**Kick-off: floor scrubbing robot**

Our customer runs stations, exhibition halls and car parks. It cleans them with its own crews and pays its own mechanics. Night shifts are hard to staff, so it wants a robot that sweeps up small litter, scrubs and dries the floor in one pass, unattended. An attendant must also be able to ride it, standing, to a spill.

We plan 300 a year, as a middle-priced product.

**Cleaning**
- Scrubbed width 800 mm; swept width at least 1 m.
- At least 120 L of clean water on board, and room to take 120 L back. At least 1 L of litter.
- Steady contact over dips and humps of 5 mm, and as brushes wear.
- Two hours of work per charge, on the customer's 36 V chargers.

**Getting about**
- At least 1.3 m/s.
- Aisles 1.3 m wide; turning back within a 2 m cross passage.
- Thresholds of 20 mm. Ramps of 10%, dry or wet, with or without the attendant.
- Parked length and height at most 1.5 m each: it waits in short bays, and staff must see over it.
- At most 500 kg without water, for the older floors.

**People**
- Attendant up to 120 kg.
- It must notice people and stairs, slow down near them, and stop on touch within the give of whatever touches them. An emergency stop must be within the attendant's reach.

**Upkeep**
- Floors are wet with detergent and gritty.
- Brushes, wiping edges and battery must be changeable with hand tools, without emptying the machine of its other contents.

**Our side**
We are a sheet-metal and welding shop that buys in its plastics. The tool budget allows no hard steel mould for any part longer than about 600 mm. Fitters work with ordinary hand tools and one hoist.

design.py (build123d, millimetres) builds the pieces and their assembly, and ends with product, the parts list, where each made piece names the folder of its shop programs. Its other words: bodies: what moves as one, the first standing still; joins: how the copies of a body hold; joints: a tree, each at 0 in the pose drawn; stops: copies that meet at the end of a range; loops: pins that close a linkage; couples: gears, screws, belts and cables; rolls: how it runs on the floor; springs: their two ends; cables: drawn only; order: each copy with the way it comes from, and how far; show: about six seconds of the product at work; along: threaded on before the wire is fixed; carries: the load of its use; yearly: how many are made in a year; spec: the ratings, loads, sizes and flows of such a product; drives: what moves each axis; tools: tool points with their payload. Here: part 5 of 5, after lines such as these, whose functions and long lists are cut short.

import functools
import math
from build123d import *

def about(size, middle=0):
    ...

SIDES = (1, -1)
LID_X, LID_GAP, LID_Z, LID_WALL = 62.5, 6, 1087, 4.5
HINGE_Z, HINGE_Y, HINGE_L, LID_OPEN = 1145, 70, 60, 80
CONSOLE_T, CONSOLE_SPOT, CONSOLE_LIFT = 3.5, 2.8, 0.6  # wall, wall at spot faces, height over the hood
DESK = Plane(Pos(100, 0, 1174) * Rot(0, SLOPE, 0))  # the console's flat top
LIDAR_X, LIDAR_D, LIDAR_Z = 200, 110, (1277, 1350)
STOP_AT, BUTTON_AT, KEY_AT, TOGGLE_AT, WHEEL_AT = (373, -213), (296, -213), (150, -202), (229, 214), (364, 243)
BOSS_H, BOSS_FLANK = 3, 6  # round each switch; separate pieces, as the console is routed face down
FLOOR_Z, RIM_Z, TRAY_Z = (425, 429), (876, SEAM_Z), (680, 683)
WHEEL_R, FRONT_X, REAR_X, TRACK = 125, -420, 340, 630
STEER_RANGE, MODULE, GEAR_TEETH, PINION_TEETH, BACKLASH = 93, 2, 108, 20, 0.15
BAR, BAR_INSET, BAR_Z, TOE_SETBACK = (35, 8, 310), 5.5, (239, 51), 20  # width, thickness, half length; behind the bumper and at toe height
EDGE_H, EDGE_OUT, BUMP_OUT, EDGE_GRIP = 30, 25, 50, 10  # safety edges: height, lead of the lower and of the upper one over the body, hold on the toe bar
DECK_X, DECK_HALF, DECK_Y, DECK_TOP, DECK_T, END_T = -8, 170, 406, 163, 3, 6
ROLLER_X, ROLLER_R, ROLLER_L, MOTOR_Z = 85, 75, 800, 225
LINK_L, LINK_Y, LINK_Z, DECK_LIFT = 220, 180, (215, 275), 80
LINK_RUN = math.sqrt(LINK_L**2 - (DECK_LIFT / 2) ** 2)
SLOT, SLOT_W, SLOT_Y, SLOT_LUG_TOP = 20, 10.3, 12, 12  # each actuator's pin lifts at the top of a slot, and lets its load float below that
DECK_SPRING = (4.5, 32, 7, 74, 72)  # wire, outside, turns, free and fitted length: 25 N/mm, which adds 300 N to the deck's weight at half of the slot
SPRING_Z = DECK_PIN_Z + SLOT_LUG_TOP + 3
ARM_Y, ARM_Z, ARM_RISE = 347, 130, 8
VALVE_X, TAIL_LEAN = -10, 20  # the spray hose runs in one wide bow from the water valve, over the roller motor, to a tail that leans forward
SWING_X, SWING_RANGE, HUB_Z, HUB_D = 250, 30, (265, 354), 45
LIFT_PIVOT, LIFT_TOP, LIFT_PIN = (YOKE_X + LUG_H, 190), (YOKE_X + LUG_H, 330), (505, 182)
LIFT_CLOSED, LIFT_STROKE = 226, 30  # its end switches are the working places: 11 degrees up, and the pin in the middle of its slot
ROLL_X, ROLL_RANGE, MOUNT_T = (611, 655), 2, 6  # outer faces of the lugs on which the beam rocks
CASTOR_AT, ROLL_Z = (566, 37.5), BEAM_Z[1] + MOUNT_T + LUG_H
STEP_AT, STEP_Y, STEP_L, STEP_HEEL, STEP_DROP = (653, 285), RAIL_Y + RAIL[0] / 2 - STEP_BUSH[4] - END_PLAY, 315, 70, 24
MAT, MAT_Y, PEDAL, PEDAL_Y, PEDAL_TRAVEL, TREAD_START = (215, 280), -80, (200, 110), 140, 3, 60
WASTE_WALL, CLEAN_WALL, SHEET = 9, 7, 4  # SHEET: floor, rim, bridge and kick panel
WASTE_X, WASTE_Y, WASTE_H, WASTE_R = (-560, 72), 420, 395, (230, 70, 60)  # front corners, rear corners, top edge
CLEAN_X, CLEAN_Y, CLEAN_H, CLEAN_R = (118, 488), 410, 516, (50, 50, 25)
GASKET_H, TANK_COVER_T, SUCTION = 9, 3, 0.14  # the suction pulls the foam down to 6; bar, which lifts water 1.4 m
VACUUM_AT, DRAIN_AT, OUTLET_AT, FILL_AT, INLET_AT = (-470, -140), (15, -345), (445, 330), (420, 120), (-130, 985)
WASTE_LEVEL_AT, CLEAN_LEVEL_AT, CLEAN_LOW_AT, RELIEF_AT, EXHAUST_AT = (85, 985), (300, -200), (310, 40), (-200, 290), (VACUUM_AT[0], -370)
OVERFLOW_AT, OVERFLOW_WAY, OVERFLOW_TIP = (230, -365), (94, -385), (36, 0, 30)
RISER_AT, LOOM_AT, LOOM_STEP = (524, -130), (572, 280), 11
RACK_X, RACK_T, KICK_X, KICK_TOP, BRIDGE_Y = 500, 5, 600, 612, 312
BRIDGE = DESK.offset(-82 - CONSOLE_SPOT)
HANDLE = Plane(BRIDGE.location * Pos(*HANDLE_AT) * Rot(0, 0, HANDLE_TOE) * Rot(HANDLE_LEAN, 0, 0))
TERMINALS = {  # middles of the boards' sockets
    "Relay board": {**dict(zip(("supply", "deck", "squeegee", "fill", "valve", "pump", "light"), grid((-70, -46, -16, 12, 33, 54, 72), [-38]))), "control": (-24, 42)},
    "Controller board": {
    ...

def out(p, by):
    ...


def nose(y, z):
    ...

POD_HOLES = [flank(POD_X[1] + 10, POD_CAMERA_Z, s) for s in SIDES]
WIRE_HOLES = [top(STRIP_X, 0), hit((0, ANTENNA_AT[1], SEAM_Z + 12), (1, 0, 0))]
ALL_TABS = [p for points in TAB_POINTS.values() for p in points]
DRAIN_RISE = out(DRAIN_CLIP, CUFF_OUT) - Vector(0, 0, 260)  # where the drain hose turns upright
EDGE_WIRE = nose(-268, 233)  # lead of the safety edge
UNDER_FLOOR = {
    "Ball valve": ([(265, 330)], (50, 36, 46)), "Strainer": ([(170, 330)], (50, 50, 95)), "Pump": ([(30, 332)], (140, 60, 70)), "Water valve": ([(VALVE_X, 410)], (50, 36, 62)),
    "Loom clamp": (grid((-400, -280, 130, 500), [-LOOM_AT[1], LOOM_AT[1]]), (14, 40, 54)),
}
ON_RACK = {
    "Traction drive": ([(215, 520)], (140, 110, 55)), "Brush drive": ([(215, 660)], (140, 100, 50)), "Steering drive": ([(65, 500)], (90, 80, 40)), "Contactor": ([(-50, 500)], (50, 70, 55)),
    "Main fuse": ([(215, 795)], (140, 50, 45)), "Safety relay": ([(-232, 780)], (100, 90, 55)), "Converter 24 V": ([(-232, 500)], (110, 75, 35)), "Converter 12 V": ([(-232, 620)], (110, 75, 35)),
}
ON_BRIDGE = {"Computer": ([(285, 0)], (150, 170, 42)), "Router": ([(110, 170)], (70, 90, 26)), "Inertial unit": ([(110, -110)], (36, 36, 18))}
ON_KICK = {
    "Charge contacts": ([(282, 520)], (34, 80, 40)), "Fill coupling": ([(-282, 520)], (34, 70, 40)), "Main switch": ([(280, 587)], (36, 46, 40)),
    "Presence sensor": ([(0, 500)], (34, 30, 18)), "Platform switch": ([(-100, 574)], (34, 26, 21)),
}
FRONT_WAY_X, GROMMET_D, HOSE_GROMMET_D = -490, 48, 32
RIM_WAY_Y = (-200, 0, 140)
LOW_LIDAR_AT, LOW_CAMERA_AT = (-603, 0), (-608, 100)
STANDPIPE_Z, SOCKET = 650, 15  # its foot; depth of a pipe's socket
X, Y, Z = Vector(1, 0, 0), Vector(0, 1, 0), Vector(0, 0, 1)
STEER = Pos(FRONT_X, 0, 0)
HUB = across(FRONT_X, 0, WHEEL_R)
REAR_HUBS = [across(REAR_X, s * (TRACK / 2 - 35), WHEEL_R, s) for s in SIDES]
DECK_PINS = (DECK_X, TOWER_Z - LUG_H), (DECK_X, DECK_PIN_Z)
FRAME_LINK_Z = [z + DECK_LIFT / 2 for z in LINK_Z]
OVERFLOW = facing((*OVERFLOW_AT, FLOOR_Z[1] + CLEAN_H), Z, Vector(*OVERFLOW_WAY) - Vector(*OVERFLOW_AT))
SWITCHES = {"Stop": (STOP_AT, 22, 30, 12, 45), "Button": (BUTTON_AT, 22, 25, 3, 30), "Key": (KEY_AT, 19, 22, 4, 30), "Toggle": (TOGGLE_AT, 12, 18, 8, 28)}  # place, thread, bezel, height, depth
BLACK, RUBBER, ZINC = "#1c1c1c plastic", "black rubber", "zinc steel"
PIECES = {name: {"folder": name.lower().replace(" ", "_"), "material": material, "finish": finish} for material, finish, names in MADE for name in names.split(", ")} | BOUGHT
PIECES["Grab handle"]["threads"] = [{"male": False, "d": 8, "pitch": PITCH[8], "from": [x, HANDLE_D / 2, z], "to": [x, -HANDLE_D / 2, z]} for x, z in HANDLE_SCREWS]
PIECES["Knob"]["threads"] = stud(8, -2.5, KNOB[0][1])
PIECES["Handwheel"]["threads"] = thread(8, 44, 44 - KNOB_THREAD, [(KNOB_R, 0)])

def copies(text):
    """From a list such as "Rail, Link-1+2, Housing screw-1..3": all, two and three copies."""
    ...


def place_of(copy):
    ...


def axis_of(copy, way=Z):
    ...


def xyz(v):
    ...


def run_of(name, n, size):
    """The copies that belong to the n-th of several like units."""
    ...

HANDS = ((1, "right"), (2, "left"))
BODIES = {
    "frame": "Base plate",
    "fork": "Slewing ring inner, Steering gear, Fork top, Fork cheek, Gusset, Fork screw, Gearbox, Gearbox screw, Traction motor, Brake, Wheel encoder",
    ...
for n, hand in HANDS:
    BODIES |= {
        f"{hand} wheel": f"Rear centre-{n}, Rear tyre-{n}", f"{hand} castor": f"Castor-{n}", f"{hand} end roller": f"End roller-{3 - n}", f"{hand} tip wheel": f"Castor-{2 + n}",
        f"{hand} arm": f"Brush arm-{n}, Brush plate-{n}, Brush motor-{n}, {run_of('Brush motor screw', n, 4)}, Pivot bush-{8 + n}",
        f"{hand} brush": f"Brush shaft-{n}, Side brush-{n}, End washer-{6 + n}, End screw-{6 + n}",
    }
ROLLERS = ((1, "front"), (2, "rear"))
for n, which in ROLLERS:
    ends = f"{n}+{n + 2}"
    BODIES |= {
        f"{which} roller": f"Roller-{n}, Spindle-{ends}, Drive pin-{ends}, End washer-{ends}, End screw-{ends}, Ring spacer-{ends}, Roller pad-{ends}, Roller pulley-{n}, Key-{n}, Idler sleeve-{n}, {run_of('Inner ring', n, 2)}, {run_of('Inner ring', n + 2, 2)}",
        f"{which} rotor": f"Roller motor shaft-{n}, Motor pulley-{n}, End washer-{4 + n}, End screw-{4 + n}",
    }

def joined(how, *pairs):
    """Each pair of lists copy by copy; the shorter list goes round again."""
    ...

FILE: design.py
JOINS = [
    # MIG welds on the steel frame, TIG on stainless; long seams are stitched
    *joined(
        "weld", ("Rail, Post, Rack post, Stump, Lower tab, Tower", "Base plate"), ("Post, Rack post, Upper tab, Door tab", "Rim plate"),
        ("Cross member, Rear member, Steering plate", "Rail-1"), ("Cross member, Rear member, Steering plate", "Rail-2"), ("Axle hanger, Link hanger, Step hanger, Nose strut", "Rail"),
        ("Bumper bar", "Nose strut-1"), ("Bumper bar", "Nose strut-2"), ("Sill", "Kick panel"), ("Step boss", "Platform"),
        ("Axle hanger", "Axle beam"), ("Stub axle", "Axle hanger"), ("Stump", "Bearer-1+1+2+2"), ("Post-1+2", "Short bar-1"), ("Step hanger", "Short bar-2"),
        ("Clevis lug-1+2, Tower-2", "Tower-1"), ("Cross member-5, Swing post", "Swing plate"), ("Handle plate", "Bridge"), ("Mast foot, Mast head", "Mast"),
        ("Fork cheek, Gusset", "Fork top"), ("Gusset", "Fork cheek"), ("Link", "Link tie-1+1+2+2"), ("Brush arm", "Brush plate"),
        ("End plate, Deck beam, Deck cheek, Pivot lug-1+2, Spray bar", "Deck"), ("End plate, Deck cheek, Slot lug-1+2", "Deck beam"), ("Bin hanger", "End plate"),
        ("Hose tail", "Spray bar"), ("Swing hub, Clevis lug-3+4, Pivot lug-3+4", "Yoke"),
        ("Trailing arm, Slot lug-3+4", "Arm bridge"), ("Roll plate", "Trailing arm-1"), ("Roll plate", "Trailing arm-2"), ("Pivot lug-5+6", "Beam mount"), ("Rear wall, Front wall, Port", "Beam top"),
    ),
    *joined("weld", ("Weld nut M6-1..3, Weld nut M8-1..8", "Base plate"), ("Weld nut M6-4..9", "Rim plate"), ("Weld nut M8-9..12", "Bearer-1+1+2+2")),  # projection welds
    *joined("weld", ("Drain spigot", "Waste tank"), ("Water fitting, Filler neck, Overflow elbow", "Clean tank")),  # spin welds
    *joined("crimp", ("Rivet nut-1..8", "Hood"), ("Rivet nut-9..16", "Lid")),
    *joined("rests", ("Tank cover", "Tank gasket")),
    *joined(
        "press", ("Pivot bush", "Link-1+2+3+4+1+2+3+4, Brush arm, Trailing arm, Roll plate"), ("Step bush", "Platform"), ("Step bush", "Step boss"), ("Swing bush", "Swing hub"), ("Drive pin", "Spindle"), ("Spray plug", "Spray bar"),
        ("Outer ring", "Bearing housing-1+1+2+2+3+3+4+4, Column-1+1"), ("Inner ring", "Spindle-1+1+2+2+3+3+4+4, Handwheel shaft-1+1"), ("Shaft seal", "Bearing housing"),
        ("Pipe seal", "Waste tank-1+1+1, Vacuum motor, Float cage, Basket"), ("Standpipe, Inlet pipe, Relief valve, Standpipe, Offset bend, Inlet pipe", "Pipe seal"),
        ("Elbow", "Port"), ("Hose cuff", "Inlet pipe, Vacuum motor"), ("Drain valve", "Drain cap"),
        ("Grommet-1..7", "Base plate"), ("Grommet-8..11, Hose grommet", "Rim plate"), ("Handle sleeve", "Hood"), ("Tank gasket", "Waste tank"),
    ),
    *joined("clamp", ("Clamp collar", "Actuator rod")),
    *joined("glue", ("Offset bend", "Standpipe")),  # solvent cement
    *joined("glue", ("Encoder hub", "Handwheel shaft"), ("Step axle", "Step hanger-1")),  # retaining compound; on the axle only at the end that goes in last, to keep it off the bushes
    *joined("glue", ("Light strip", "Console"), ("Bump strip", "Bumper"), ("Toe edge", "Bumper bar-2"), ("Mat", "Platform"), ("Console pad", "Console"), ("Roller pad", "Spindle"), ("Friction ring", "Column"), ("Door pad", "Door tab-1+1+2+2")),
    *joined("glue", *[(f"Cover pad-{3 * n - 2}..{3 * n}", f"Lower tab-{n}, Upper tab-{n}, Lower tab-{n}") for n in range(1, len(ALL_TABS) + 1)]),
    *joined("snap", ("Drain cap", "Drain clip")),
]


def joint(name, kind, on, moves, at, axis, travel=None, **more):
    return {"name": name, "type": kind, "on": on, "moves": moves, "at": xyz(at), "axis": xyz(axis), **({"range": list(travel)} if travel else {}), **more}


def hinge(name, on, copy, travel=None, moves=None, **more):
    """About the axis of one of its copies."""
    return joint(name, "hinge", on, moves or name, place_of(copy).position, axis_of(copy), travel, **more)


def in_side_view(x, z):
    return Vector(x, 0, z)


SQUEEGEE_UP = round(math.dist(LIFT_TOP, LIFT_PIN) - LIFT_CLOSED, 1)
SQUEEGEE_DOWN = round(SQUEEGEE_UP - LIFT_STROKE, 1)
SQUEEGEE_SLACK = round(math.sqrt((LIFT_CLOSED + LIFT_STROKE) ** 2 - (LIFT_PIN[0] - LIFT_TOP[0]) ** 2) - LIFT_TOP[1] + LIFT_PIN[1], 1)
LIFTED = {"deck lift": DECK_LIFT, "deck float.slide": 0, "squeegee lift": SQUEEGEE_UP, "squeegee float.slide": 0}
AT_WORK = {"deck lift": -SLOT / 2, "deck float.slide": SLOT / 2, "squeegee lift": SQUEEGEE_DOWN, "squeegee float.slide": SQUEEGEE_SLACK}
FLOAT_RISE = 53.6
JOINTS = [
    joint("steering", "hinge", "frame", "fork", STEER.position, Z, about(2 * STEER_RANGE)),
    hinge("pinion", "frame", "Pinion-1"),
    joint("traction", "hinge", "fork", "drive wheel", HUB.position, -Y),
    joint("deck lift", "slide", "deck actuator", "deck ram", in_side_view(*DECK_PINS[1]), Z, (-SLOT, DECK_LIFT), after={"deck float.slide": 0}),  # below 0 it loads the spring, and follows the bristles' wear
    joint("deck float", "turn-slide", "deck", "deck pin", in_side_view(*DECK_PINS[1]), -Z, (0, SLOT), about=xyz(Y), holds_by="load", after={"deck lift": 0}),
    joint("deck actuator", "hinge", "frame", "deck actuator", in_side_view(*DECK_PINS[0]), Y),
    *[joint(f"{level} links", "hinge", "frame", f"{level} links", in_side_view(LINK_RUN, z), Y) for level, z in zip(("lower", "upper"), FRAME_LINK_Z)],
    joint("deck", "hinge", "lower links", "deck", in_side_view(0, LINK_Z[0]), Y),
    *[hinge(f"{which} {part}", "deck", f"{piece}-{n}") for n, which in ROLLERS for part, piece in (("roller", "Roller"), ("rotor", "Motor pulley"))],
    *[joint(f"{hand} arm", "hinge", "deck", f"{hand} arm", place_of(f"Pivot bush-{8 + n}").position, Y, (0, ARM_RISE), holds_by="load") for n, hand in HANDS],
    *[hinge(f"{hand} brush", f"{hand} arm", f"Side brush-{n}") for n, hand in HANDS],
    *[joint(f"{hand} wheel", "hinge", "frame", f"{hand} wheel", REAR_HUBS[n - 1].position, -Y) for n, hand in HANDS],
    hinge("squeegee swing", "frame", "Swing hub-1", about(2 * SWING_RANGE), "yoke"),
    joint("squeegee", "hinge", "yoke", "squeegee", in_side_view(*LIFT_PIVOT), -Y),
    joint("squeegee actuator", "hinge", "yoke", "squeegee actuator", in_side_view(*LIFT_TOP), Y),
    joint("squeegee lift", "slide", "squeegee actuator", "squeegee ram", in_side_view(*LIFT_PIN), -axis_of("Squeegee actuator-1"), (SQUEEGEE_DOWN, SQUEEGEE_UP), after={"squeegee float.slide": 0}),
    joint("squeegee float", "turn-slide", "squeegee", "squeegee pin", in_side_view(*LIFT_PIN), -Z, (0, SLOT), about=xyz(Y), holds_by="load", after={"squeegee lift": 0}),
    joint("beam roll", "hinge", "squeegee", "beam", in_side_view(ROLL_X[0], ROLL_Z), X, about(2 * ROLL_RANGE), holds_by="load", after={"squeegee lift": SQUEEGEE_UP, "squeegee float.slide": 0}),
    *[hinge(f"{hand} castor", "squeegee", f"Castor-{n}") for n, hand in HANDS],
    *[hinge(f"{hand} end roller", "beam", f"End roller-{3 - n}") for n, hand in HANDS],
    *[hinge(f"{hand} tip wheel", "frame", f"Castor-{2 + n}") for n, hand in HANDS],
    joint("lid", "hinge", "frame", "lid", in_side_view(LID_X, HINGE_Z), Y, (0, LID_OPEN), holds_by=["Hinge base-1", "Hinge leaf-1"]),
    joint("platform", "hinge", "frame", "platform", in_side_view(*STEP_AT), Y, (0, 90), holds_by="hand"),  # folded, the magnet holds it
    joint("pedal", "hinge", "platform", "pedal", place_of("Pedal treadle-1").position, -Y, (0, PEDAL_TRAVEL), holds_by="hand"),
    joint("drain tap", "hinge", "frame", "drain tap", place_of("Drain tap-1").position, axis_of("Drain tap-1", X), (0, 90), holds_by=["Drain valve-1", "Drain tap-1"]),
    joint("float", "slide", "frame", "float", place_of("Float-1").position, Z, (0, FLOAT_RISE), holds_by="load"),
    hinge("handwheel", "frame", "Handwheel-1", holds_by=["Friction ring-1", "Handwheel-1"]),
]
LOOPS = [
    {"between": [a, b], "at": xyz(in_side_view(*at)), "axis": [0, 1, 0]}
    for a, b, at in (("upper links", "deck", (0, LINK_Z[1])), ("deck ram", "deck pin", DECK_PINS[1]), ("squeegee ram", "squeegee pin", LIFT_PIN))
]
COUPLES = [
    {"follows": "pinion", "drive": "steering", "ratio": -GEAR_TEETH / PINION_TEETH, "between": ["Pinion-1", "Steering gear-1"]},
    *[{"follows": f"{which} rotor", "drive": f"{which} roller", "between": [f"Motor pulley-{n}", f"Roller pulley-{n}"], "belt": f"Drive belt-{n}"} for n, which in ROLLERS],
]
STOPS = [
    {"joint": name, "at": at, "between": copies(pieces)}
    for name, at, pieces in (
        ("lid", LID_OPEN, "Hinge leaf-1, Hinge base-1"), ("lid", 0, "Lid, Tank cover"), ("platform", 0, "Platform, Magnet"), ("platform", 90, "Platform, Short bar-2"),
        ("float", 0, "Float, Float cage"), ("float", FLOAT_RISE, "Float, Float cage"),
        ("squeegee swing", SWING_RANGE, "Yoke, Swing stop-1"), ("squeegee swing", -SWING_RANGE, "Yoke, Swing stop-2"),
        ("beam roll", ROLL_RANGE, "Beam mount, Trailing arm-1"), ("beam roll", -ROLL_RANGE, "Beam mount, Trailing arm-2"), ("pedal", PEDAL_TRAVEL, "Pedal treadle, Pedal base"),
        *[(f"{name} float.slide", at, f"Slot pin-{n}, Slot lug-{2 * n}") for n, name in ((1, "deck"), (2, "squeegee")) for at in (0, SLOT)],
        *[(f"{hand} arm", at, f"Brush arm-{n}, Deck") for n, hand in HANDS for at in (0, ARM_RISE)],
    )
]


def drive(name, by, rated, peak, speed, **more):
    return {"joint": name, "by": copies(by), "rated": rated, "peak": peak, "speed": speed, **more}


DRIVES = [  # the actuators' "brake" is their self-locking screw
    drive("traction", "Gearbox, Gearbox output", 84, 190, 690, brake=True),
    drive("steering", "Steering motor, Steering shaft", 60, 120, 90),
    drive("deck lift", "Actuator, Actuator rod", 1500, 2000, 12, brake=True),
    drive("squeegee lift", "Squeegee actuator, Squeegee rod", 1500, 2000, 12, brake=True),
    *[drive(f"{which} roller", f"Roller motor-{n}, Roller motor shaft-{n}", 5.8, 14, 5100) for n, which in ROLLERS],
    *[drive(f"{hand} brush", f"Brush motor-{n}, Brush shaft-{n}", 4, 10, 660) for n, hand in HANDS],
]


# ======== Order of assembly


def put(text, way=None, travel=60, **more):
    """One step for all, from one way."""
    return [{"put": [text] if text.startswith("@") else copies(text), **({"from": xyz(way), "travel": travel} if way else {}), **more}]


def push(text, way=Z, travel=60):
    """Each along its own axis; those that come the same way share a step."""
    ways = {}
    for copy in copies(text):
        ways.setdefault(tuple(xyz(axis_of(copy, way))), []).append(copy)
    return [{"put": names, "from": list(way), "travel": travel} for way, names in ways.items()]


def singly(steps):
    return [step | {"put": [copy]} for step in steps for copy in step["put"]]


def group(name, *parts):
    return [{"group": name, "steps": sum(parts, [])}]


def pivots(numbers):
    return push(f"Pivot screw-{numbers}") + singly(push(f"Pivot nut-{numbers}", travel=8))


def bearings(n, way):
    return push(f"Inner ring-{n}, Outer ring-{n}", way)


def spindle_unit(n):
    return group(
        f"spindle {n}", put(f"Bearing housing-{n}"), bearings(2 * n - 1, -Z), push(f"Shaft seal-{n}", -Z), push(f"Spindle-{n}", -Z, 90),
        push(f"Ring spacer-{n}"), bearings(2 * n, Z), push(f"Drive pin-{n}"), push(f"Roller pad-{n}", -Z),
        *([push(f"Key-{n}", X)] if n < 3 else [push(f"Idler sleeve-{n - 2}"), push(f"End washer-{n}"), push(f"End screw-{n}")]),
    )


def roller_drive(n):
    way = axis_of(f"Spindle-{n}")
    return sum([
        spindle_unit(n), put(f"@spindle {n}", way, 90), push(run_of("Housing screw", n, 3)), push(f"Roller motor-{n}, Roller motor shaft-{n}", -Z), push(run_of("Motor screw", n, 4)),
        push(f"Roller pulley-{n}, Motor pulley-{n}"), push(f"End washer-{n}+{4 + n}"), push(f"End screw-{n}+{4 + n}"), push(f"Drive belt-{n}"),
        put(f"Belt guard-{n}", way), push(run_of("Guard screw", n, 2)), push(f"Roller-{n}", -Z, 900),
        put(f"Idler plate-{n}", -way), push(run_of("Idler screw", n, 2)), spindle_unit(n + 2), put(f"@spindle {n + 2}", -way, 90), push(run_of("Housing screw", n + 2, 3)),
    ], [])


def brush_unit(n, hand):
    return group(
        f"{hand} side brush", put(f"Brush arm-{n}"), put(f"Brush plate-{n}", -Z), push(f"Pivot bush-{8 + n}", -Z), push(f"Brush motor-{n}, Brush shaft-{n}"),
        push(run_of("Brush motor screw", n, 4)), push(f"Side brush-{n}", -Z), push(f"End washer-{6 + n}"), push(f"End screw-{6 + n}"),
    ) + put(f"@{hand} side brush", -X, 100) + pivots(8 + n)


def link_pair(n):
    return group(f"links {n}", put(f"Link tie-{n}"), put(f"Link-{2 * n - 1}", Y), put(f"Link-{2 * n}", -Y), push(f"Pivot bush-{2 * n - 1}+{2 * n}+{2 * n + 3}+{2 * n + 4}", -Z))


def camera_cover(name, n, way):
    return group(name.lower(), put(name), push(f"Camera-{n}"), push(run_of("Camera screw", n, 2))) + put(f"@{name.lower()}", way, 120)


def sonar_panel(name, n, way):
    clip = put("Drain clip", axis_of("Drain clip-1")) + push("Clip screw") + push("Cover nut-5+6") if name == "Left panel" else []
    return group(name.lower(), put(name), push(run_of("Sonar", n, 2)), push(run_of("Sonar nut", n, 2), -Z), clip) + put(f"@{name.lower()}", way, 200)


ORDER = sum([
    # the frame is welded and coated
    put("Base plate"), put("Weld nut M6-1..3, Weld nut M8-1..8", -Z), put("Rail", -Z), put("Cross member, Rear member", -Z), put("Steering plate, Swing plate, Link hanger", -Z), put("Swing post", -Z),
    put("Axle hanger, Step hanger", -Z, 120), put("Axle beam", -Z, 100), put("Short bar-2", -Z, 100), push("Stub axle"),
    put("Nose strut-1", Y), put("Nose strut-2", -Y), put("Bumper bar", -X), push("Lower tab"),
    group("tower", put("Tower-1"), put("Clevis lug-1+2", -Z, 200), put("Tower-2", X)), put("@tower", Z), put("Post, Rack post, Stump", Z),
    *[group(f"bearer {n}", put(f"Bearer-{n}"), put(f"Weld nut M8-{7 + 2 * n}+{8 + 2 * n}", -Z)) + put(f"@bearer {n}", Z) for n in (1, 2)], put("Short bar-1", X),
    group("rim", put("Rim plate"), put("Weld nut M6-4..9", -Z)), put("@rim", Z), push("Upper tab, Door tab"), singly(push("Grommet, Hose grommet", -Z, 20)),
    singly(put(", ".join(UNDER_FLOOR), -Z) + push("Floor unit screw", travel=20)),
    # steering and wheels
    put("Slewing ring outer, Slewing ring inner", -Z), push("Ring screw"), put("Steering motor, Steering shaft", path=[[0, 0, 150], [-20, 0, 0], [0, 0, 430]]), push("Steering motor screw"),
    put("Pinion", -Z), push("Pinion set screw", travel=20), put("Steering gear", -Z),
    group("fork", put("Fork top"), put("Fork cheek", -Z), put("Gusset", Y)), put("@fork", -Z), push("Fork screw", travel=70),
    put("Gear guard-1", X, 120), put("Gear guard-2", -X, 220), push("Guard screw-5..8", travel=20),
    put("Gearbox, Gearbox output, Traction motor, Brake, Wheel encoder", Y, 130), push("Gearbox screw"), put("Drive rim, Drive tyre", -Y, 100), push("Wheel screw"),
    push("Rear centre, Rear tyre, Rear bearings", travel=90), push("Axle washer-1+2"), push("Axle screw-1+2"), push("Castor-3+4"), push("Wheel pin-5+6"), push("Pivot nut-19+20", travel=8),
    put("Low lidar, Drop sensor", -Z, 30), group("low camera", put("Camera bracket"), push("Camera-4"), push("Camera screw-7+8", travel=12)), put("@low camera", -Z, 30), put("Sensor screw", path=[[0, 0, -85], [-120, 0, 0]]),
    # squeegee
    group("yoke", put("Yoke"), put("Swing hub", -X), put("Clevis lug-3+4, Pivot lug-3+4", X), push("Swing bush", -Z)),
    put("@yoke", -Z, 110, turn={"at": [SWING_X, 0, 0], "axis": [0, 0, 1], "angle": 180}), push("Axle washer-3"), push("Axle screw-3"), push("Swing stop", travel=20),
    group(
        "trailing arms", put("Arm bridge"), put("Trailing arm-1", Y), put("Roll plate", -Y), put("Trailing arm-2", -Y), put("Slot lug-3+4", Z), singly(push("Pivot bush-11..14", -Z, 20)),
        group("beam mount", put("Beam mount"), put("Pivot lug-5+6", Z)), put("@beam mount", -Z), pivots(13), pivots(14), push("Castor-1+2"), push("Wheel pin-1+2"), push("Pivot nut-15+16", travel=8),
    ),
    put("@trailing arms", X), pivots("11+12"), put("Squeegee actuator, Squeegee rod", path=[[60, 0, 0], [110, 0, -40], [60, 0, -40], [300, 0, 0]]),
    put("Actuator pin-2", path=[[0, 70, 0], [420, 0, -80]]), put("Pin nut-2", path=[[0, -20, 0], [420, 0, -80]]), push("Slot pin-2", travel=70), push("Pin nut-4", travel=20),
    group(
        "beam", put("Beam top"), put("Rear wall, Front wall", -Z), put("Port", Z), put("Rear blade", X), put("Front blade", -X), put("Rear strap", X), put("Front strap", -X),
        push("Blade screw", travel=20), push("End roller"), push("Wheel pin-3+4"), push("Pivot nut-17+18", travel=20),
    ),
    put("@beam", -Z, 120), push("Beam knob"), put("Elbow", Z, 30),
    # scrub deck
    link_pair(2), put("@links 2", -X), pivots("3+4"), link_pair(1), put("@links 1", -X), pivots("1+2"),
    group("deck actuator", put("Actuator, Actuator rod"), put("Clamp collar", -Z, 130), put("Deck spring", -Z, 110), put("Spring washer", -Z, 40)),
    put("@deck actuator", -Z, 260), push("Actuator pin-1"), push("Pin nut-1", travel=20),
    group(
        "deck", put("Deck"), put("Deck beam", Z), put("End plate-1", Y), put("End plate-2", -Y), put("Deck cheek, Slot lug-1+2", Z), put("Bin hanger", X),
        group("spray bar", put("Spray bar"), push("Hose tail", travel=20)), put("@spray bar", -X), put("Pivot lug-1+2", -X), put("Spray plug", path=[[0, -14, 0], [-120, 0, 0]]),
        roller_drive(1), roller_drive(2), *[brush_unit(*side) for side in HANDS],
    ),
    put("@deck", -Z, 300), pivots("5..8"), put("Slot pin-1", path=[[0, 90, 0], [0, 0, 30], [750, 0, 0]]), put("Pin nut-3", path=[[0, -60, 0], [0, 0, 30], [750, 0, 0]]),
    # vacuum and electrics
    put("Vacuum buffer", Z, 20), group("vacuum motor", put("Vacuum motor"), push("Pipe seal-4", -Z), push("Hose cuff-2")), put("@vacuum motor", path=[[-4, 0, 0], [0, -450, 0]]), singly(push("Vacuum screw", travel=20)),
    group("rack", put("Rack"), put(", ".join(ON_RACK), X), push("Rack unit screw", travel=20), push("Board standoff"), put("Relay board, Controller board", X), push("Board screw", travel=20)),
    put("@rack", path=[[-110, 0, 0], [0, 0, 460]]), push("Rack screw"), push("Rack nut", travel=20),
    group("kick panel", put("Kick panel"), put("Sill", Z), put(", ".join(["Magnet", *ON_KICK]), X), push("Magnet nut", travel=20), push("Dock screw", travel=20)), put("@kick panel", X, 100), push("Kick screw", travel=20),
    group("platform", put("Platform"), push("Step boss"), push("Step bush", -Z), put("Mat, Pedal base, Pedal treadle", -X), push("Pedal screw", travel=20)), put("@platform", X, 100),
    put("Step axle", Y, 520), push("Axle washer-4+5"), push("Axle screw-4+5"),
    # battery and tanks are lowered in, and screwed down from above
    put("Battery", Z, 460), singly(push("Battery screw", travel=20)), put("Tray", Z, 220),
    group(
        "waste tank", put("Waste tank"), push("Drain spigot"), push("Pipe seal-1..3", -Z), push("Relief valve", -Z), push("Standpipe", -Z, 110),
        put("Offset bend", path=[[0, 0, SOCKET + 1], [170, 70, 0], [0, 0, 330]]), group("float", put("Float cage, Float"), push("Pipe seal-5", -Z)), put("@float", Z, 170), put("Tank gasket", Z),
    ),
    put("@waste tank", Z, 460), push("Tank washer", travel=360), push("Waste tank screw", travel=450),
    group("clean tank", put("Clean tank"), push("Water fitting, Filler neck, Overflow elbow"), push("Level switch", travel=90), push("Filler cap")), put("@clean tank", Z, 520),
    push("Tank clamp", Y), singly(push("Clean tank screw", travel=20)), push("Side switch-2", travel=90),
    group(
        "bridge", put("Bridge"), put("Handle plate", HANDLE.z_dir),
        group("mast", put("Mast"), put("Mast foot", -Z), put("Mast head", Z), put("Lidar base, Lidar window, Lidar cap", Z), push("Lidar screw", travel=20)), put("@mast", Z), push("Mast screw-1..4", travel=20),
        push(", ".join(ON_BRIDGE)), group("column", put("Column"), bearings(9, -Z), bearings(10, Z), push("Handwheel shaft", -Z, 130), push("Key-3", X)),
        put("@column", DESK.z_dir), push("Column screw", travel=20), put("Handwheel encoder, Encoder hub", -DESK.z_dir), push("Bridge unit screw", travel=20), push("Console standoff"),
    ),
    put("@bridge", Z, 100), push("Bridge screw", travel=20), put("Antenna", Z),
    put("Inlet pipe", path=[[130, 0, 0], [0, 0, 30], [0, -380, 0]]), put("Hose cuff-1", path=[[45, 0, 0], [0, 0, 30], [0, -380, 0]]), put("Side switch-1", path=[[125, 0, 0], [0, 400, 0]]),
    group("basket", put("Basket"), push("Pipe seal-6", -Z)), put("@basket", path=[[-50, 0, 0], [-110, 100, 0], [0, 0, 220]]), put("Hinge bracket", DESK.z_dir), push("Mast screw-5..9", travel=20),
    # covers and controls
    group("hood", put("Hood"), push("Rivet nut-1..8", -Z)), put("@hood", Z, 500), singly(push("Hood screw", travel=20)), push("Handle sleeve"), push("Grab handle", travel=120), put("Handle screw", path=[xyz(HANDLE.y_dir * 70), [0, 0, 300]]),
    put("Tank cover", Z, 100), group("lid", put("Lid"), put("Lid grip", Z), push("Grip screw"), put("Rivet nut-9..16", X), put("Hinge base, Hinge leaf", X), push("Lid screw", travel=20)), put("@lid", Z, 100), push("Hinge screw", travel=20),
    group(
        "console", put("Console"), push("Button boss, Key boss, Toggle boss"), push(", ".join(f"{name} switch, {name} head" for name in SWITCHES)), push(", ".join(f"{name} nut" for name in SWITCHES), -Z),
        push("Screen"), push("Bezel"), push("Bezel screw", travel=20), put("Light strip", Z), push("Console pad", -Z),
        put("Turret", Z), push("Turret screw", travel=12), push("Cover nut-1..4", travel=20),
    ),
    put("@console", path=[xyz(DESK.z_dir * 12), [0, 0, 300]]), push("Console screw", travel=20),
    push("Friction ring"), push("Handwheel"), push("End washer-9"), push("Handwheel screw"), push("Knob"),
    camera_cover("Hatch", 1, -X), camera_cover("Right cover", 2, Y), camera_cover("Left cover", 3, -Y), push("Cover screw", travel=20),
    push("Cover pad, Door pad", travel=20), sonar_panel("Right panel", 1, Y), sonar_panel("Left panel", 2, -Y), sonar_panel("Front panel", 3, -X),
    put("Right skirt", Y, 200), put("Left skirt", -Y, 200), put("Bumper", -X, 120), put("Bump strip, Toe edge", -X), push("Panel screw", travel=20),
    put("Rear door", X, 120), push("Door screw"),
    group("drain", put("Drain valve, Drain tap"), push("Drain cap")), put("@drain", axis_of("Drain clip-1")), put("Bin", -Y, 900), push("Bin knob"),
], [])


# ======== Cables and hoses
# Each unit's cable has all its cores, out and back; only the heavy leads are single. A hose is drawn as far as its fitting; clips and ties are left off


def route(d, finish, *corners):
    """Along corners, each rounded to 3.2 diameters; a name among them is the body that carries those after it."""
    body, points = "frame", []
    for corner in corners:
        body, points = (corner, points) if isinstance(corner, str) else (body, points + [(body, Vector(corner))])
    ways = [(b - a).normalized() for (_, a), (_, b) in zip(points, points[1:])]
    through = [(*points[0], ways[0])]
    for (body, p), a, b in zip(points[1:], ways, ways[1:]):
        lead = max(1, 3.2 * d * math.tan(math.radians(a.get_angle(b) / 2)))
        through += [(body, p - a * lead, a), (body, p + b * lead, b)]
    return {"d": d, "finish": finish, "through": [[body, [round(c, 2) for c in p], xyz(way)] for body, p, way in through + [(*points[-1], ways[-1])]]}


def free_bow(first, last):
    """One lead of two runs, which bows freely between them."""
    return first | {"through": first["through"] + last["through"]}


def on_unit(copy, *points):
    return [(place_of(copy) * Pos(p)).position for p in points]


def lane_x(lane):
    return LOOM_AT[0] + LOOM_STEP * lane


def socket(name, u, lane, edge=1):
    """Out of the upper or lower edge of a unit on the rack, into one of three lanes behind it."""
    floor = ON_RACK[name][1][1] / 2 - 8
    return on_unit(f"{name}-1", (u, edge * floor, 12), (u, edge * (floor + 34), 12), (u, edge * (floor + 34), lane_x(lane) - RACK_X))


def terminal(board, name, lane):
    return on_unit(f"{board} board-1", *[(*TERMINALS[f"{board} board"][name], h) for h in (1.6, lane_x(lane) - RACK_X - 10)])


def loom_at(side, lane, row):
    return side * (LOOM_AT[1] + LOOM_STEP * row), 393 - LOOM_STEP * lane


def loom(side, lane, row, x):
    """Down through the base plate and forward beside a rail, as far as x."""
    y, z = loom_at(side, lane, row)
    return [(lane_x(lane), y, 465), (lane_x(lane), y, z), (x, y, z)]


def over_bridge(*points):
    return [BRIDGE.from_local_coords(p) for p in points]


def into_computer(u, y=115):
    return over_bridge((u, y, 12), (u, ON_BRIDGE["Computer"][1][1] / 2 - 8, 12))


def up_through(way, lane, dy, z=990):
    return [(lane_x(lane), RIM_WAY_Y[way] + dy, h) for h in (862, z)]


def beside_tank(side, lane, z):
    """From the rack forward, between the clean tank and a side panel."""
    return [(lane_x(lane), side * 335, z), (490, side * 420, z)]


def down_the_fork(dx, z, *end):
    """Down the middle of the slewing ring, where it twists."""
    return [(FRONT_X + dx, dx, z), "fork", (FRONT_X + dx, dx, 270), *[(FRONT_X + dx, *p) for p in end]]


def phase(k):
    z, dx = 520 + 8 * k, 7.5 * k
    return route(7, POWER, *socket("Traction drive", 20 + 9 * k, 0), *beside_tank(1, 0, z), (-400, 420, z), (-510, 310, z), (-510, dx, z), *down_the_fork(dx, z, (140, 270), (140, 203)))


def to_wheel(start, lane, dx, *end):
    y, x = loom_at(1, lane, 0)[0], FRONT_WAY_X + dx
    return route(5, SIGNAL, *start, *loom(1, lane, 0, x), (x, y, 490), (x, dx, 490), *down_the_fork(dx, 490, (172, 270), (172, 225), *end))


def to_deck_actuator(d, finish, start, x, z):
    return route(d, finish, *start, *beside_tank(-1, -1, z), (55, -420, z), (55, -120, z), "deck actuator", (x, -70, DECK_PINS[0][1] - 29), (x, -22, DECK_PINS[0][1] - 29))


def to_squeegee_actuator(d, finish, start, row, y):
    over, motor = loom_at(-1, -1, row)[0], on_unit("Squeegee actuator-1", (-38, y, 135), (-38, y, 102))
    return route(d, finish, *start, *loom(-1, -1, row, 425 + y), (425 + y, over, 352 - abs(y)), (425 + y, -150, 352), (330 + y, -70, 400), (330 + y, y, 400), (470, y, 400), "squeegee actuator", *motor)


def to_roller(n, side, body_x):
    y = loom_at(side, 1, -1)[0]
    return route(9, POWER, *socket("Brush drive", 44 * side, 1), *loom(side, 1, -1, body_x - 130), "deck", (body_x - 130, y, MOTOR_Z), (body_x - 48, y, MOTOR_Z))


def to_brush(side, hand):
    y, gland = loom_at(side, 1, 1)[0], on_unit(f"Brush motor-{SIDES.index(side) + 1}", (0, -32 * side, 138))[0]
    return route(6, POWER, *socket("Brush drive", 20 * side, 1), *loom(side, 1, 1, gland.X), f"{hand} arm", (gland.X, y, gland.Z), gland)


def to_switch(name, d, start, way, dy):
    (u, y), deep = SWITCHES[name][0], SWITCHES[name][4]
    lane_y, low = RIM_WAY_Y[way] + dy, 16
    return route(d, SIGNAL, *start, *up_through(way, 0, dy), *over_bridge((415, lane_y, low), (u + 30, lane_y, low), (u, y, low), (u, y, 82 + CONSOLE_SPOT + BOSS_H - deep)))


def from_pod(n, side):
    hole = POD_HOLES[n - 2]
    return [*on_unit(f"Camera-{n}", (0, 0, 0), (0, 0, -6)), out(hole, -3), out(hole, -22), (hole.X, side * 415, 1000)]


def behind_sonar(n):
    return on_unit(f"Sonar-{n}", (0, 0, -28), (0, 0, -46))


def from_kick(name, u=0):
    return on_unit(f"{name}-1", (u, 0, 0), (u, 0, lane_x(-1) - KICK_X - SHEET))


def hose_end(name, x, y=0):
    return on_unit(f"{name}-1", (x, y, 22))[0]


POWER, SIGNAL, RED, HOSE = "#e8700a plastic", "#55585c plastic", "#c0281e plastic", "black rubber"
SPRAY_END = on_unit("Hose tail-1", (0, 110, 8), (0, 24, 8))
ELBOW_END = on_unit("Elbow-1", (-50, 0, 44))[0]
PEDAL_LEAD = on_unit("Pedal base-1", (0, 0, 0), (0, 0, -18))
TOE_LEAD = out(nose(-292, 0), -BAR_INSET) + Vector(TOE_SETBACK + EDGE_GRIP, 0, BAR_Z[1] + 14)
CABLES = [
    # 36 V: each red lead has its black return to the minus bar of the fuse box
    route(10, RED, (-240, 364, 619), (-240, 420, 619), (-150, 420, 640), (490, 420, 640), (lane_x(-1), 335, 640), *from_kick("Main switch", 5.5)[::-1]),
    route(10, RED, *from_kick("Main switch", -5.5), (lane_x(1), 295, 700), *socket("Main fuse", 55, 1)[::-1]),
    route(10, BLACK, (-170, 364, 619), (-170, 420, 619), *beside_tank(1, 1, 619)[::-1], (lane_x(1), 335, 770), *socket("Main fuse", 43, 1)[::-1]),
    route(10, RED, *from_kick("Charge contacts", 5.5), (lane_x(0), 312, 700), *socket("Main fuse", 28, 1)[::-1]),
    route(10, BLACK, *from_kick("Charge contacts", -5.5), (lane_x(-1), 250, 700), *socket("Main fuse", 16, 1)[::-1]),
    route(10, RED, *socket("Main fuse", -22, 1, -1), *socket("Contactor", -11, 1)[::-1]),
    route(10, RED, *socket("Contactor", 11, 1), *socket("Main fuse", -10, 1, -1)[::-1]),
    route(10, RED, *socket("Main fuse", 55, 1, -1), *socket("Traction drive", 55, 1)[::-1]),
    route(10, BLACK, *socket("Main fuse", 43, 1, -1), *socket("Traction drive", 43, 1)[::-1]),
    route(10, RED, *socket("Main fuse", 0, 1), *socket("Brush drive", 56, 1)[::-1]),
    route(10, BLACK, *socket("Main fuse", -12, 1), *socket("Brush drive", 32, 1)[::-1]),
    route(8, POWER, *socket("Main fuse", 5, 0, -1), *socket("Steering drive", 25, 0)[::-1]),
    route(6, POWER, *socket("Main fuse", -52, 0, -1), *socket("Converter 24 V", 35, 0)[::-1]),  # plus and minus
    route(6, POWER, *socket("Main fuse", -40, 0, -1), *socket("Converter 12 V", 35, 0)[::-1]),  # plus and minus
    *[phase(k) for k in (-1, 0, 1)],  # 10 mm2 each, fine-stranded
    to_wheel(socket("Traction drive", -45, -1), -1, 15, (186, 200), (186, 174.3)),
    to_wheel(socket("Traction drive", -5, 0), 0, -15, (206, 190), (206, 148.6)),
    route(8, POWER, *socket("Steering drive", 0, 0), *loom(1, 0, -1, FRONT_WAY_X), (FRONT_WAY_X, 269, 560), (FRONT_WAY_X, 88, 560), (FRONT_X - 12, 88, 560)),
    to_roller(1, 1, DECK_X - ROLLER_X), to_roller(2, -1, DECK_X + ROLLER_X), to_brush(1, "right"), to_brush(-1, "left"),

    route(8, POWER, *socket("Brush drive", -32, 1), *loom(-1, 1, 0, FRONT_WAY_X), (FRONT_WAY_X, -280, 490), (VACUUM_AT[0], VACUUM_AT[1] - 100, 490), (VACUUM_AT[0], VACUUM_AT[1] - 52, 490)),
    # the key switches both converters
    to_switch("Key", 4, socket("Converter 12 V", -40, 0) + [(lane_x(0), -310, 780)], 0, 12),
    route(4, SIGNAL, *socket("Converter 12 V", -30, -1), *socket("Converter 24 V", -30, -1)[::-1]),
    # 24 V: all of it passes the safety relay
    route(6, POWER, *socket("Converter 24 V", 15, -1), *socket("Safety relay", -35, -1, -1)[::-1]),
    route(6, POWER, *socket("Safety relay", -8, -1, -1), *terminal("Relay", "supply", -1)[::-1]),
    route(5, SIGNAL, *socket("Safety relay", 6, -1, -1), *socket("Contactor", 0, -1)[::-1]),
    route(5, SIGNAL, *socket("Safety relay", 30, -1, -1), *terminal("Controller", "safety", -1)[::-1]),
    to_switch("Stop", 6, socket("Safety relay", 22, 0)[:2], 0, -8), to_switch("Button", 4, socket("Safety relay", 35, 0)[:2], 0, 3),
    to_deck_actuator(6, POWER, terminal("Relay", "deck", -1), 32, 600), to_squeegee_actuator(6, POWER, terminal("Relay", "squeegee", -1), -1, 4),
    route(4, POWER, *terminal("Relay", "fill", -1), *from_kick("Fill coupling", 9)[::-1]),
    route(5, POWER, *terminal("Relay", "pump", -1), *loom(1, -1, -1, -75), (-75, 332, 385), (-40, 332, 385)),
    route(5, POWER, *terminal("Relay", "valve", -1), *loom(1, -1, 1, -90), (-90, 374, 390), (VALVE_X, 374, 375), (VALVE_X, 395, 375)),
    route(4, POWER, *terminal("Relay", "light", 0), (lane_x(0), 110, 760), *up_through(1, 0, 10), out(WIRE_HOLES[0], -30), out(WIRE_HOLES[0], CONSOLE_LIFT + CONSOLE_T)),
    route(4, SIGNAL, *socket("Safety relay", -22, 0, -1), (lane_x(0), -280, 660), *loom(-1, 0, 0, -520), (-520, -280, EDGE_WIRE.Z), out(EDGE_WIRE, -30), EDGE_WIRE),
    route(4, SIGNAL, EDGE_WIRE, out(EDGE_WIRE, -55), TOE_LEAD + Vector(22, 0, 130), TOE_LEAD + X * 22, TOE_LEAD),
    # 12 V and signals
    route(5, POWER, *socket("Converter 12 V", 15, -1), *terminal("Controller", "supply", -1)[::-1]),
    route(6, POWER, *socket("Converter 12 V", -15, 1), (lane_x(1), 140, 780), *up_through(2, 1, 0), *over_bridge((415, 140, 18)), *into_computer(342, 140)),
    route(6, SIGNAL, *terminal("Controller", "relays", -1), *terminal("Relay", "control", -1)[::-1]),
    route(5, SIGNAL, *terminal("Controller", "drives", -1), *socket("Brush drive", -5, -1)[::-1]),
    route(5, SIGNAL, *socket("Brush drive", 5, -1), *socket("Traction drive", -15, -1)[::-1]),
    route(5, SIGNAL, *socket("Traction drive", -27, -1), *socket("Steering drive", -25, -1)[::-1]),
    route(5, SIGNAL, (-205, 364, 619), (-205, 395, 619), (-205, 420, 595), (490, 420, 595), (lane_x(0), 335, 595), *terminal("Controller", "battery", 0)[::-1]),
    route(5, SIGNAL, *terminal("Controller", "computer", -1), *up_through(2, -1, -12), *over_bridge((415, 128, 16)), *into_computer(328, 128)),
    to_deck_actuator(4, SIGNAL, terminal("Controller", "deck", -1), 18, 590), to_squeegee_actuator(4, SIGNAL, terminal("Controller", "squeegee", -1), 0, -4),
    route(
        5, SIGNAL, *terminal("Controller", "pedal", 1), *loom(1, 1, 0, 520), (520, LOOM_AT[1], 300), (520, 200, 300), (520, 200, 203), (670, 200, 203),
        "platform", (670, 200, STEP_AT[1] + 50), *PEDAL_LEAD[::-1],  # behind the axle
    ),
    route(4, SIGNAL, *terminal("Controller", "platform", 0), *from_kick("Platform switch")[::-1]),
    route(4, SIGNAL, *terminal("Controller", "clean low", 0), *beside_tank(-1, 0, 520), (440, -432, 490), *on_unit("Side switch-2", (0, 0, 34), (0, 0, 14))),
    to_switch("Toggle", 4, terminal("Controller", "toggle", 0) + [(lane_x(0), 125, 832)], 2, 15),
    route(4, SIGNAL, *terminal("Controller", "handwheel", -1), (lane_x(-1), 120, 830), *up_through(2, -1, 8), (455, 148, 990), *over_bridge((*WHEEL_AT, -60), (*WHEEL_AT, -27))),
    route(4, SIGNAL, *terminal("Controller", "waste level", -1), *up_through(1, -1, 12, 970), (520, 95, 970), (460, 95, 970), (330, 90, 980), (160, *WASTE_LEVEL_AT), (WASTE_X[1] + 14, *WASTE_LEVEL_AT)),
    route(4, SIGNAL, *terminal("Controller", "clean full", 1), *up_through(1, 1, 12, 980), (520, 88, 980), (460, 88, 980), (400, -60, 980), (*CLEAN_LEVEL_AT, 980), (*CLEAN_LEVEL_AT, 959)),
    *[
        route(4, SIGNAL, *terminal("Controller", f"{hand} drop", 0), *loom(s, 0, 1, -450), (-450, s * 291, 335), (-545, s * 205, 335), *on_unit(f"Drop sensor-{n}", (40, 0, -30), (14, 0, -30)))
        for s, (n, hand) in zip(SIDES, HANDS)
    ],
    route(4, SIGNAL, *terminal("Controller", "presence", 0), *from_kick("Presence sensor")[::-1]),
    route(4, SIGNAL, *terminal("Controller", "sonars", 0), (lane_x(0), 335, 560), (490, 420, 560), *behind_sonar(2)[::-1]),
    route(4, SIGNAL, *behind_sonar(2), (150, 420, 550), (-250, 420, 550), *behind_sonar(1)[::-1]),
    route(4, SIGNAL, *behind_sonar(1), (-545, 300, 560), (-550, 170, 560), *behind_sonar(6)[::-1]),
    route(4, SIGNAL, *behind_sonar(6), *behind_sonar(5)[::-1]),
    route(4, SIGNAL, *behind_sonar(5), (-558, -175, 560), (-558, -300, 560), *behind_sonar(3)[::-1]),
    route(4, SIGNAL, *behind_sonar(3), (-250, -420, 550), (150, -420, 550), *behind_sonar(4)[::-1]),
    route(6, SIGNAL, (LIDAR_X + 32, 0, LIDAR_Z[0]), (LIDAR_X + 32, 0, 1120), *over_bridge((165, 60, 25), (165, 112, 12)), *into_computer(224, 112)),
    route(4, SIGNAL, *on_unit("Camera-1", (0, 0, 0), (0, 0, -40)), (-585, 40, 920), (-580, 290, 920), (-430, 430, 920), (-300, 430, 920), (60, 430, 985), (150, 425, 985), *over_bridge((250, 320, 12)), into_computer(250)[1]),
    route(4, SIGNAL, *from_pod(2, 1), *over_bridge((262, 320, 12)), into_computer(262)[1]),
    route(4, SIGNAL, *from_pod(3, -1), *over_bridge((176, -320, 12), (176, 124, 12)), *into_computer(234, 124)),
    route(4, SIGNAL, *over_bridge((110, -92, 9), (110, -65, 9), (186, -65, 9), (186, 100, 9)), *into_computer(220, 100)),
    route(5, SIGNAL, *over_bridge((125, 207, 12), (125, 235, 12), (185, 235, 12), (185, 180, 12)), *into_computer(242, 160)),
    route(3, SIGNAL, *over_bridge((100, 207, 12), (100, 285, 12), (420, 285, 12)), (560, 270, 960), out(WIRE_HOLES[1], -40), out(WIRE_HOLES[1], 6)),
    route(6, SIGNAL, *over_bridge((300, 125, 58 + CONSOLE_SPOT)), *into_computer(300, 125)),
    *[
        route(5, SIGNAL, *into_computer(u, 175)[::-1], *over_bridge((u + 30, 185, 26), (415, 160, 26)), *up_through(1, lane, -10)[::-1], *loom(-1, lane, row, -470), (-470, y, 345), (-546, y, 345), *end)
        for u, lane, row, y, end in (
            (276, 0, -1, -269, [(-552, -20, 345), (LOW_LIDAR_AT[0] + 28, -20, 345)]),
            (286, -1, 1, -291, [(-560, -150, 340), (-560, -60, 312), (-560, LOW_CAMERA_AT[1], 312), (LOW_CAMERA_AT[0] - 14, LOW_CAMERA_AT[1], 312)]),
        )
    ],
    # water
    route(12, HOSE, *on_unit("Fill coupling-1", (0, 0, 0), (0, 0, -50)), (553, -282, 690), (lane_x(0), -5, 760), (lane_x(0), -5, 930), (555, FILL_AT[1], 1015), (*FILL_AT, 1015), (*FILL_AT, 957)),
    route(12, HOSE, (*OUTLET_AT, 417), (*OUTLET_AT, 357), (385, OUTLET_AT[1], 357), hose_end("Ball valve", 50), hose_end("Ball valve", 25)),
    route(12, HOSE, hose_end("Ball valve", -25), hose_end("Strainer", 25)),
    route(12, HOSE, hose_end("Strainer", -25), hose_end("Pump", 70, 2)),
    route(12, HOSE, hose_end("Pump", 50, -30), hose_end("Pump", 50, -78), hose_end("Water valve", 25)),
    free_bow(route(12, HOSE, hose_end("Water valve", -25), hose_end("Water valve", -45)), route(12, HOSE, "deck", *SPRAY_END)),  # it takes the deck's whole stroke
    route(25, HOSE, *on_unit("Overflow elbow-1", OVERFLOW_TIP), (*OVERFLOW_WAY, OVERFLOW.position.Z + OVERFLOW_TIP[2]), (*OVERFLOW_WAY, 385), (250, OVERFLOW_WAY[1], 343)),  # it ends ahead of the squeegee
    route(34, HOSE, (*DRAIN_AT, 635), (*DRAIN_AT, 385), (520, DRAIN_AT[1], 340), DRAIN_RISE, *on_unit("Drain valve-1", (0, 0, -125))),  # a stretch hose, which pulls out to 1.5 m
    # air
    route(40, HOSE, place_of("Hose cuff-2").position, (*EXHAUST_AT, place_of("Hose cuff-2").position.Z), (*EXHAUST_AT, 405)),
    route(40, HOSE, (100, *INLET_AT), (170, *INLET_AT), (300, RISER_AT[1], 1008), (*RISER_AT, 1008), (*RISER_AT, 400)),
]
CABLES[-1]["through"].append(["beam", xyz(ELBOW_END), [1, 0, 0]])  # the suction hose is a stretch hose, and hangs in a free loop

product = {
    "name": "SC80 Pro floor scrubbing robot",
    "yearly": 300,
    "pieces": PIECES,
    "bodies": {name: copies(text) for name, text in BODIES.items()},
    "joins": JOINS,
    "joints": JOINTS,
    "loops": LOOPS,
    "couples": COUPLES,
    "stops": STOPS,
    "springs": [{"copy": "Deck spring-1", "from": ["deck", [DECK_X, 0, SPRING_Z]], "to": ["deck ram", [DECK_X, 0, SPRING_Z + DECK_SPRING[4]]]}],
    "drives": DRIVES,
    "tools": [{"on": "Clean tank-1", "at": [sum(CLEAN_X) / 2, 0, FLOOR_Z[1] + CLEAN_H / 2], "payload_kg": 140}],
    "rolls": {"along": [-1, 0, 0], "wheels": [["traction", "Drive tyre-1"], ["right wheel", "Rear tyre-1"], ["left wheel", "Rear tyre-2"]], "driven_by": "traction"},
    # 36 V: battery 200 Ah > main switch > fuse box (175 A), on 25 mm2; every return ends on the box's minus bar; dock contacts > diode > 60 A fuse
    #   fuse box > contactor 200 A > back to the box's drive fuses: traction drive 100 A, brush drive 100 A, steering drive 25 A; 91 A together, 177 A for seconds
    #   traction drive: wheel motor (35 A, 79 A peak, 3 x 10 mm2), its 24 V brake and its encoder, through the slewing ring; steering drive: steering motor (6 A) and encoder
    #   brush drive: two roller motors (15 A each), two side brushes (2 A each), vacuum motor (16 A); 98 A peak
    # The key works the remote-on inputs of both converters: without it 24 V and 12 V are off, the contactor is open and the brake is on
    # 24 V 15 A, converter behind a 15 A fuse > safety relay, whose one contact feeds the contactor's coil and the other the relay board
    #   safety relay: both break contacts of the stop button, bump strip and toe edge in series, the push button as its reset; it cuts all eight drives, pump and valves
    #     it reports to the controller, which can trip it too; after a reset the edges are muted for 0.2 m in reverse, so that the robot backs off
    #   relay board: two actuators (2.5 A each), pump (pulsed with the travel speed, 0.5 to 2 l/min), water valve, fill valve, light strip
    # 12 V 15 A, converter behind a 15 A fuse: computer (lidars, cameras, screen, router, inertial unit) and controller board
    #   controller board: CAN to drives, battery and computer; both actuators' potentiometers, pedal, handwheel, toggle, platform switch, presence sensor, sonars,
    #     drop sensors and three float switches (waste full, clean full, clean low); it limits the speed by the steering angle, to 1 m/s2 across
    "cables": CABLES,
    "carries": [{"on": ["Waste tank-1"], "newtons": 1700}, {"on": ["Clean tank-1"], "newtons": 1400}],
    "order": ORDER,
    "show": [
        {"move": LIFTED, "seconds": 0.8},
        {"move": AT_WORK, "seconds": 0.8},
        {"move": {"traction": 300, "front roller": -1440, "rear roller": -1440, "right brush": 540, "left brush": -540}, "seconds": 2, "steady": True},
        {"move": {"steering": 50, "handwheel": 200, "squeegee swing": 20}, "seconds": 0.8},
        {"move": {"steering": 0, "handwheel": 0, "squeegee swing": 0}, "seconds": 0.6},
        {"move": {"lid": LID_OPEN, "platform": 90}, "seconds": 1},
    ],
    "spec": {
        "size": [1388, 1160, 1350],  # length over the safety edge, width over the side brushes
        "grams": 400000,
        "volts": 36,
        "loads": [{"joint": "platform", "newtons": 1200}],
        "flows": [{"of": "air", "bar": SUCTION, "in": [95, *INLET_AT], "out": [*VACUUM_AT, 675], "open": {"float": 0}, "shut": {"float": FLOAT_RISE}, "bore": 25}],
    },
}
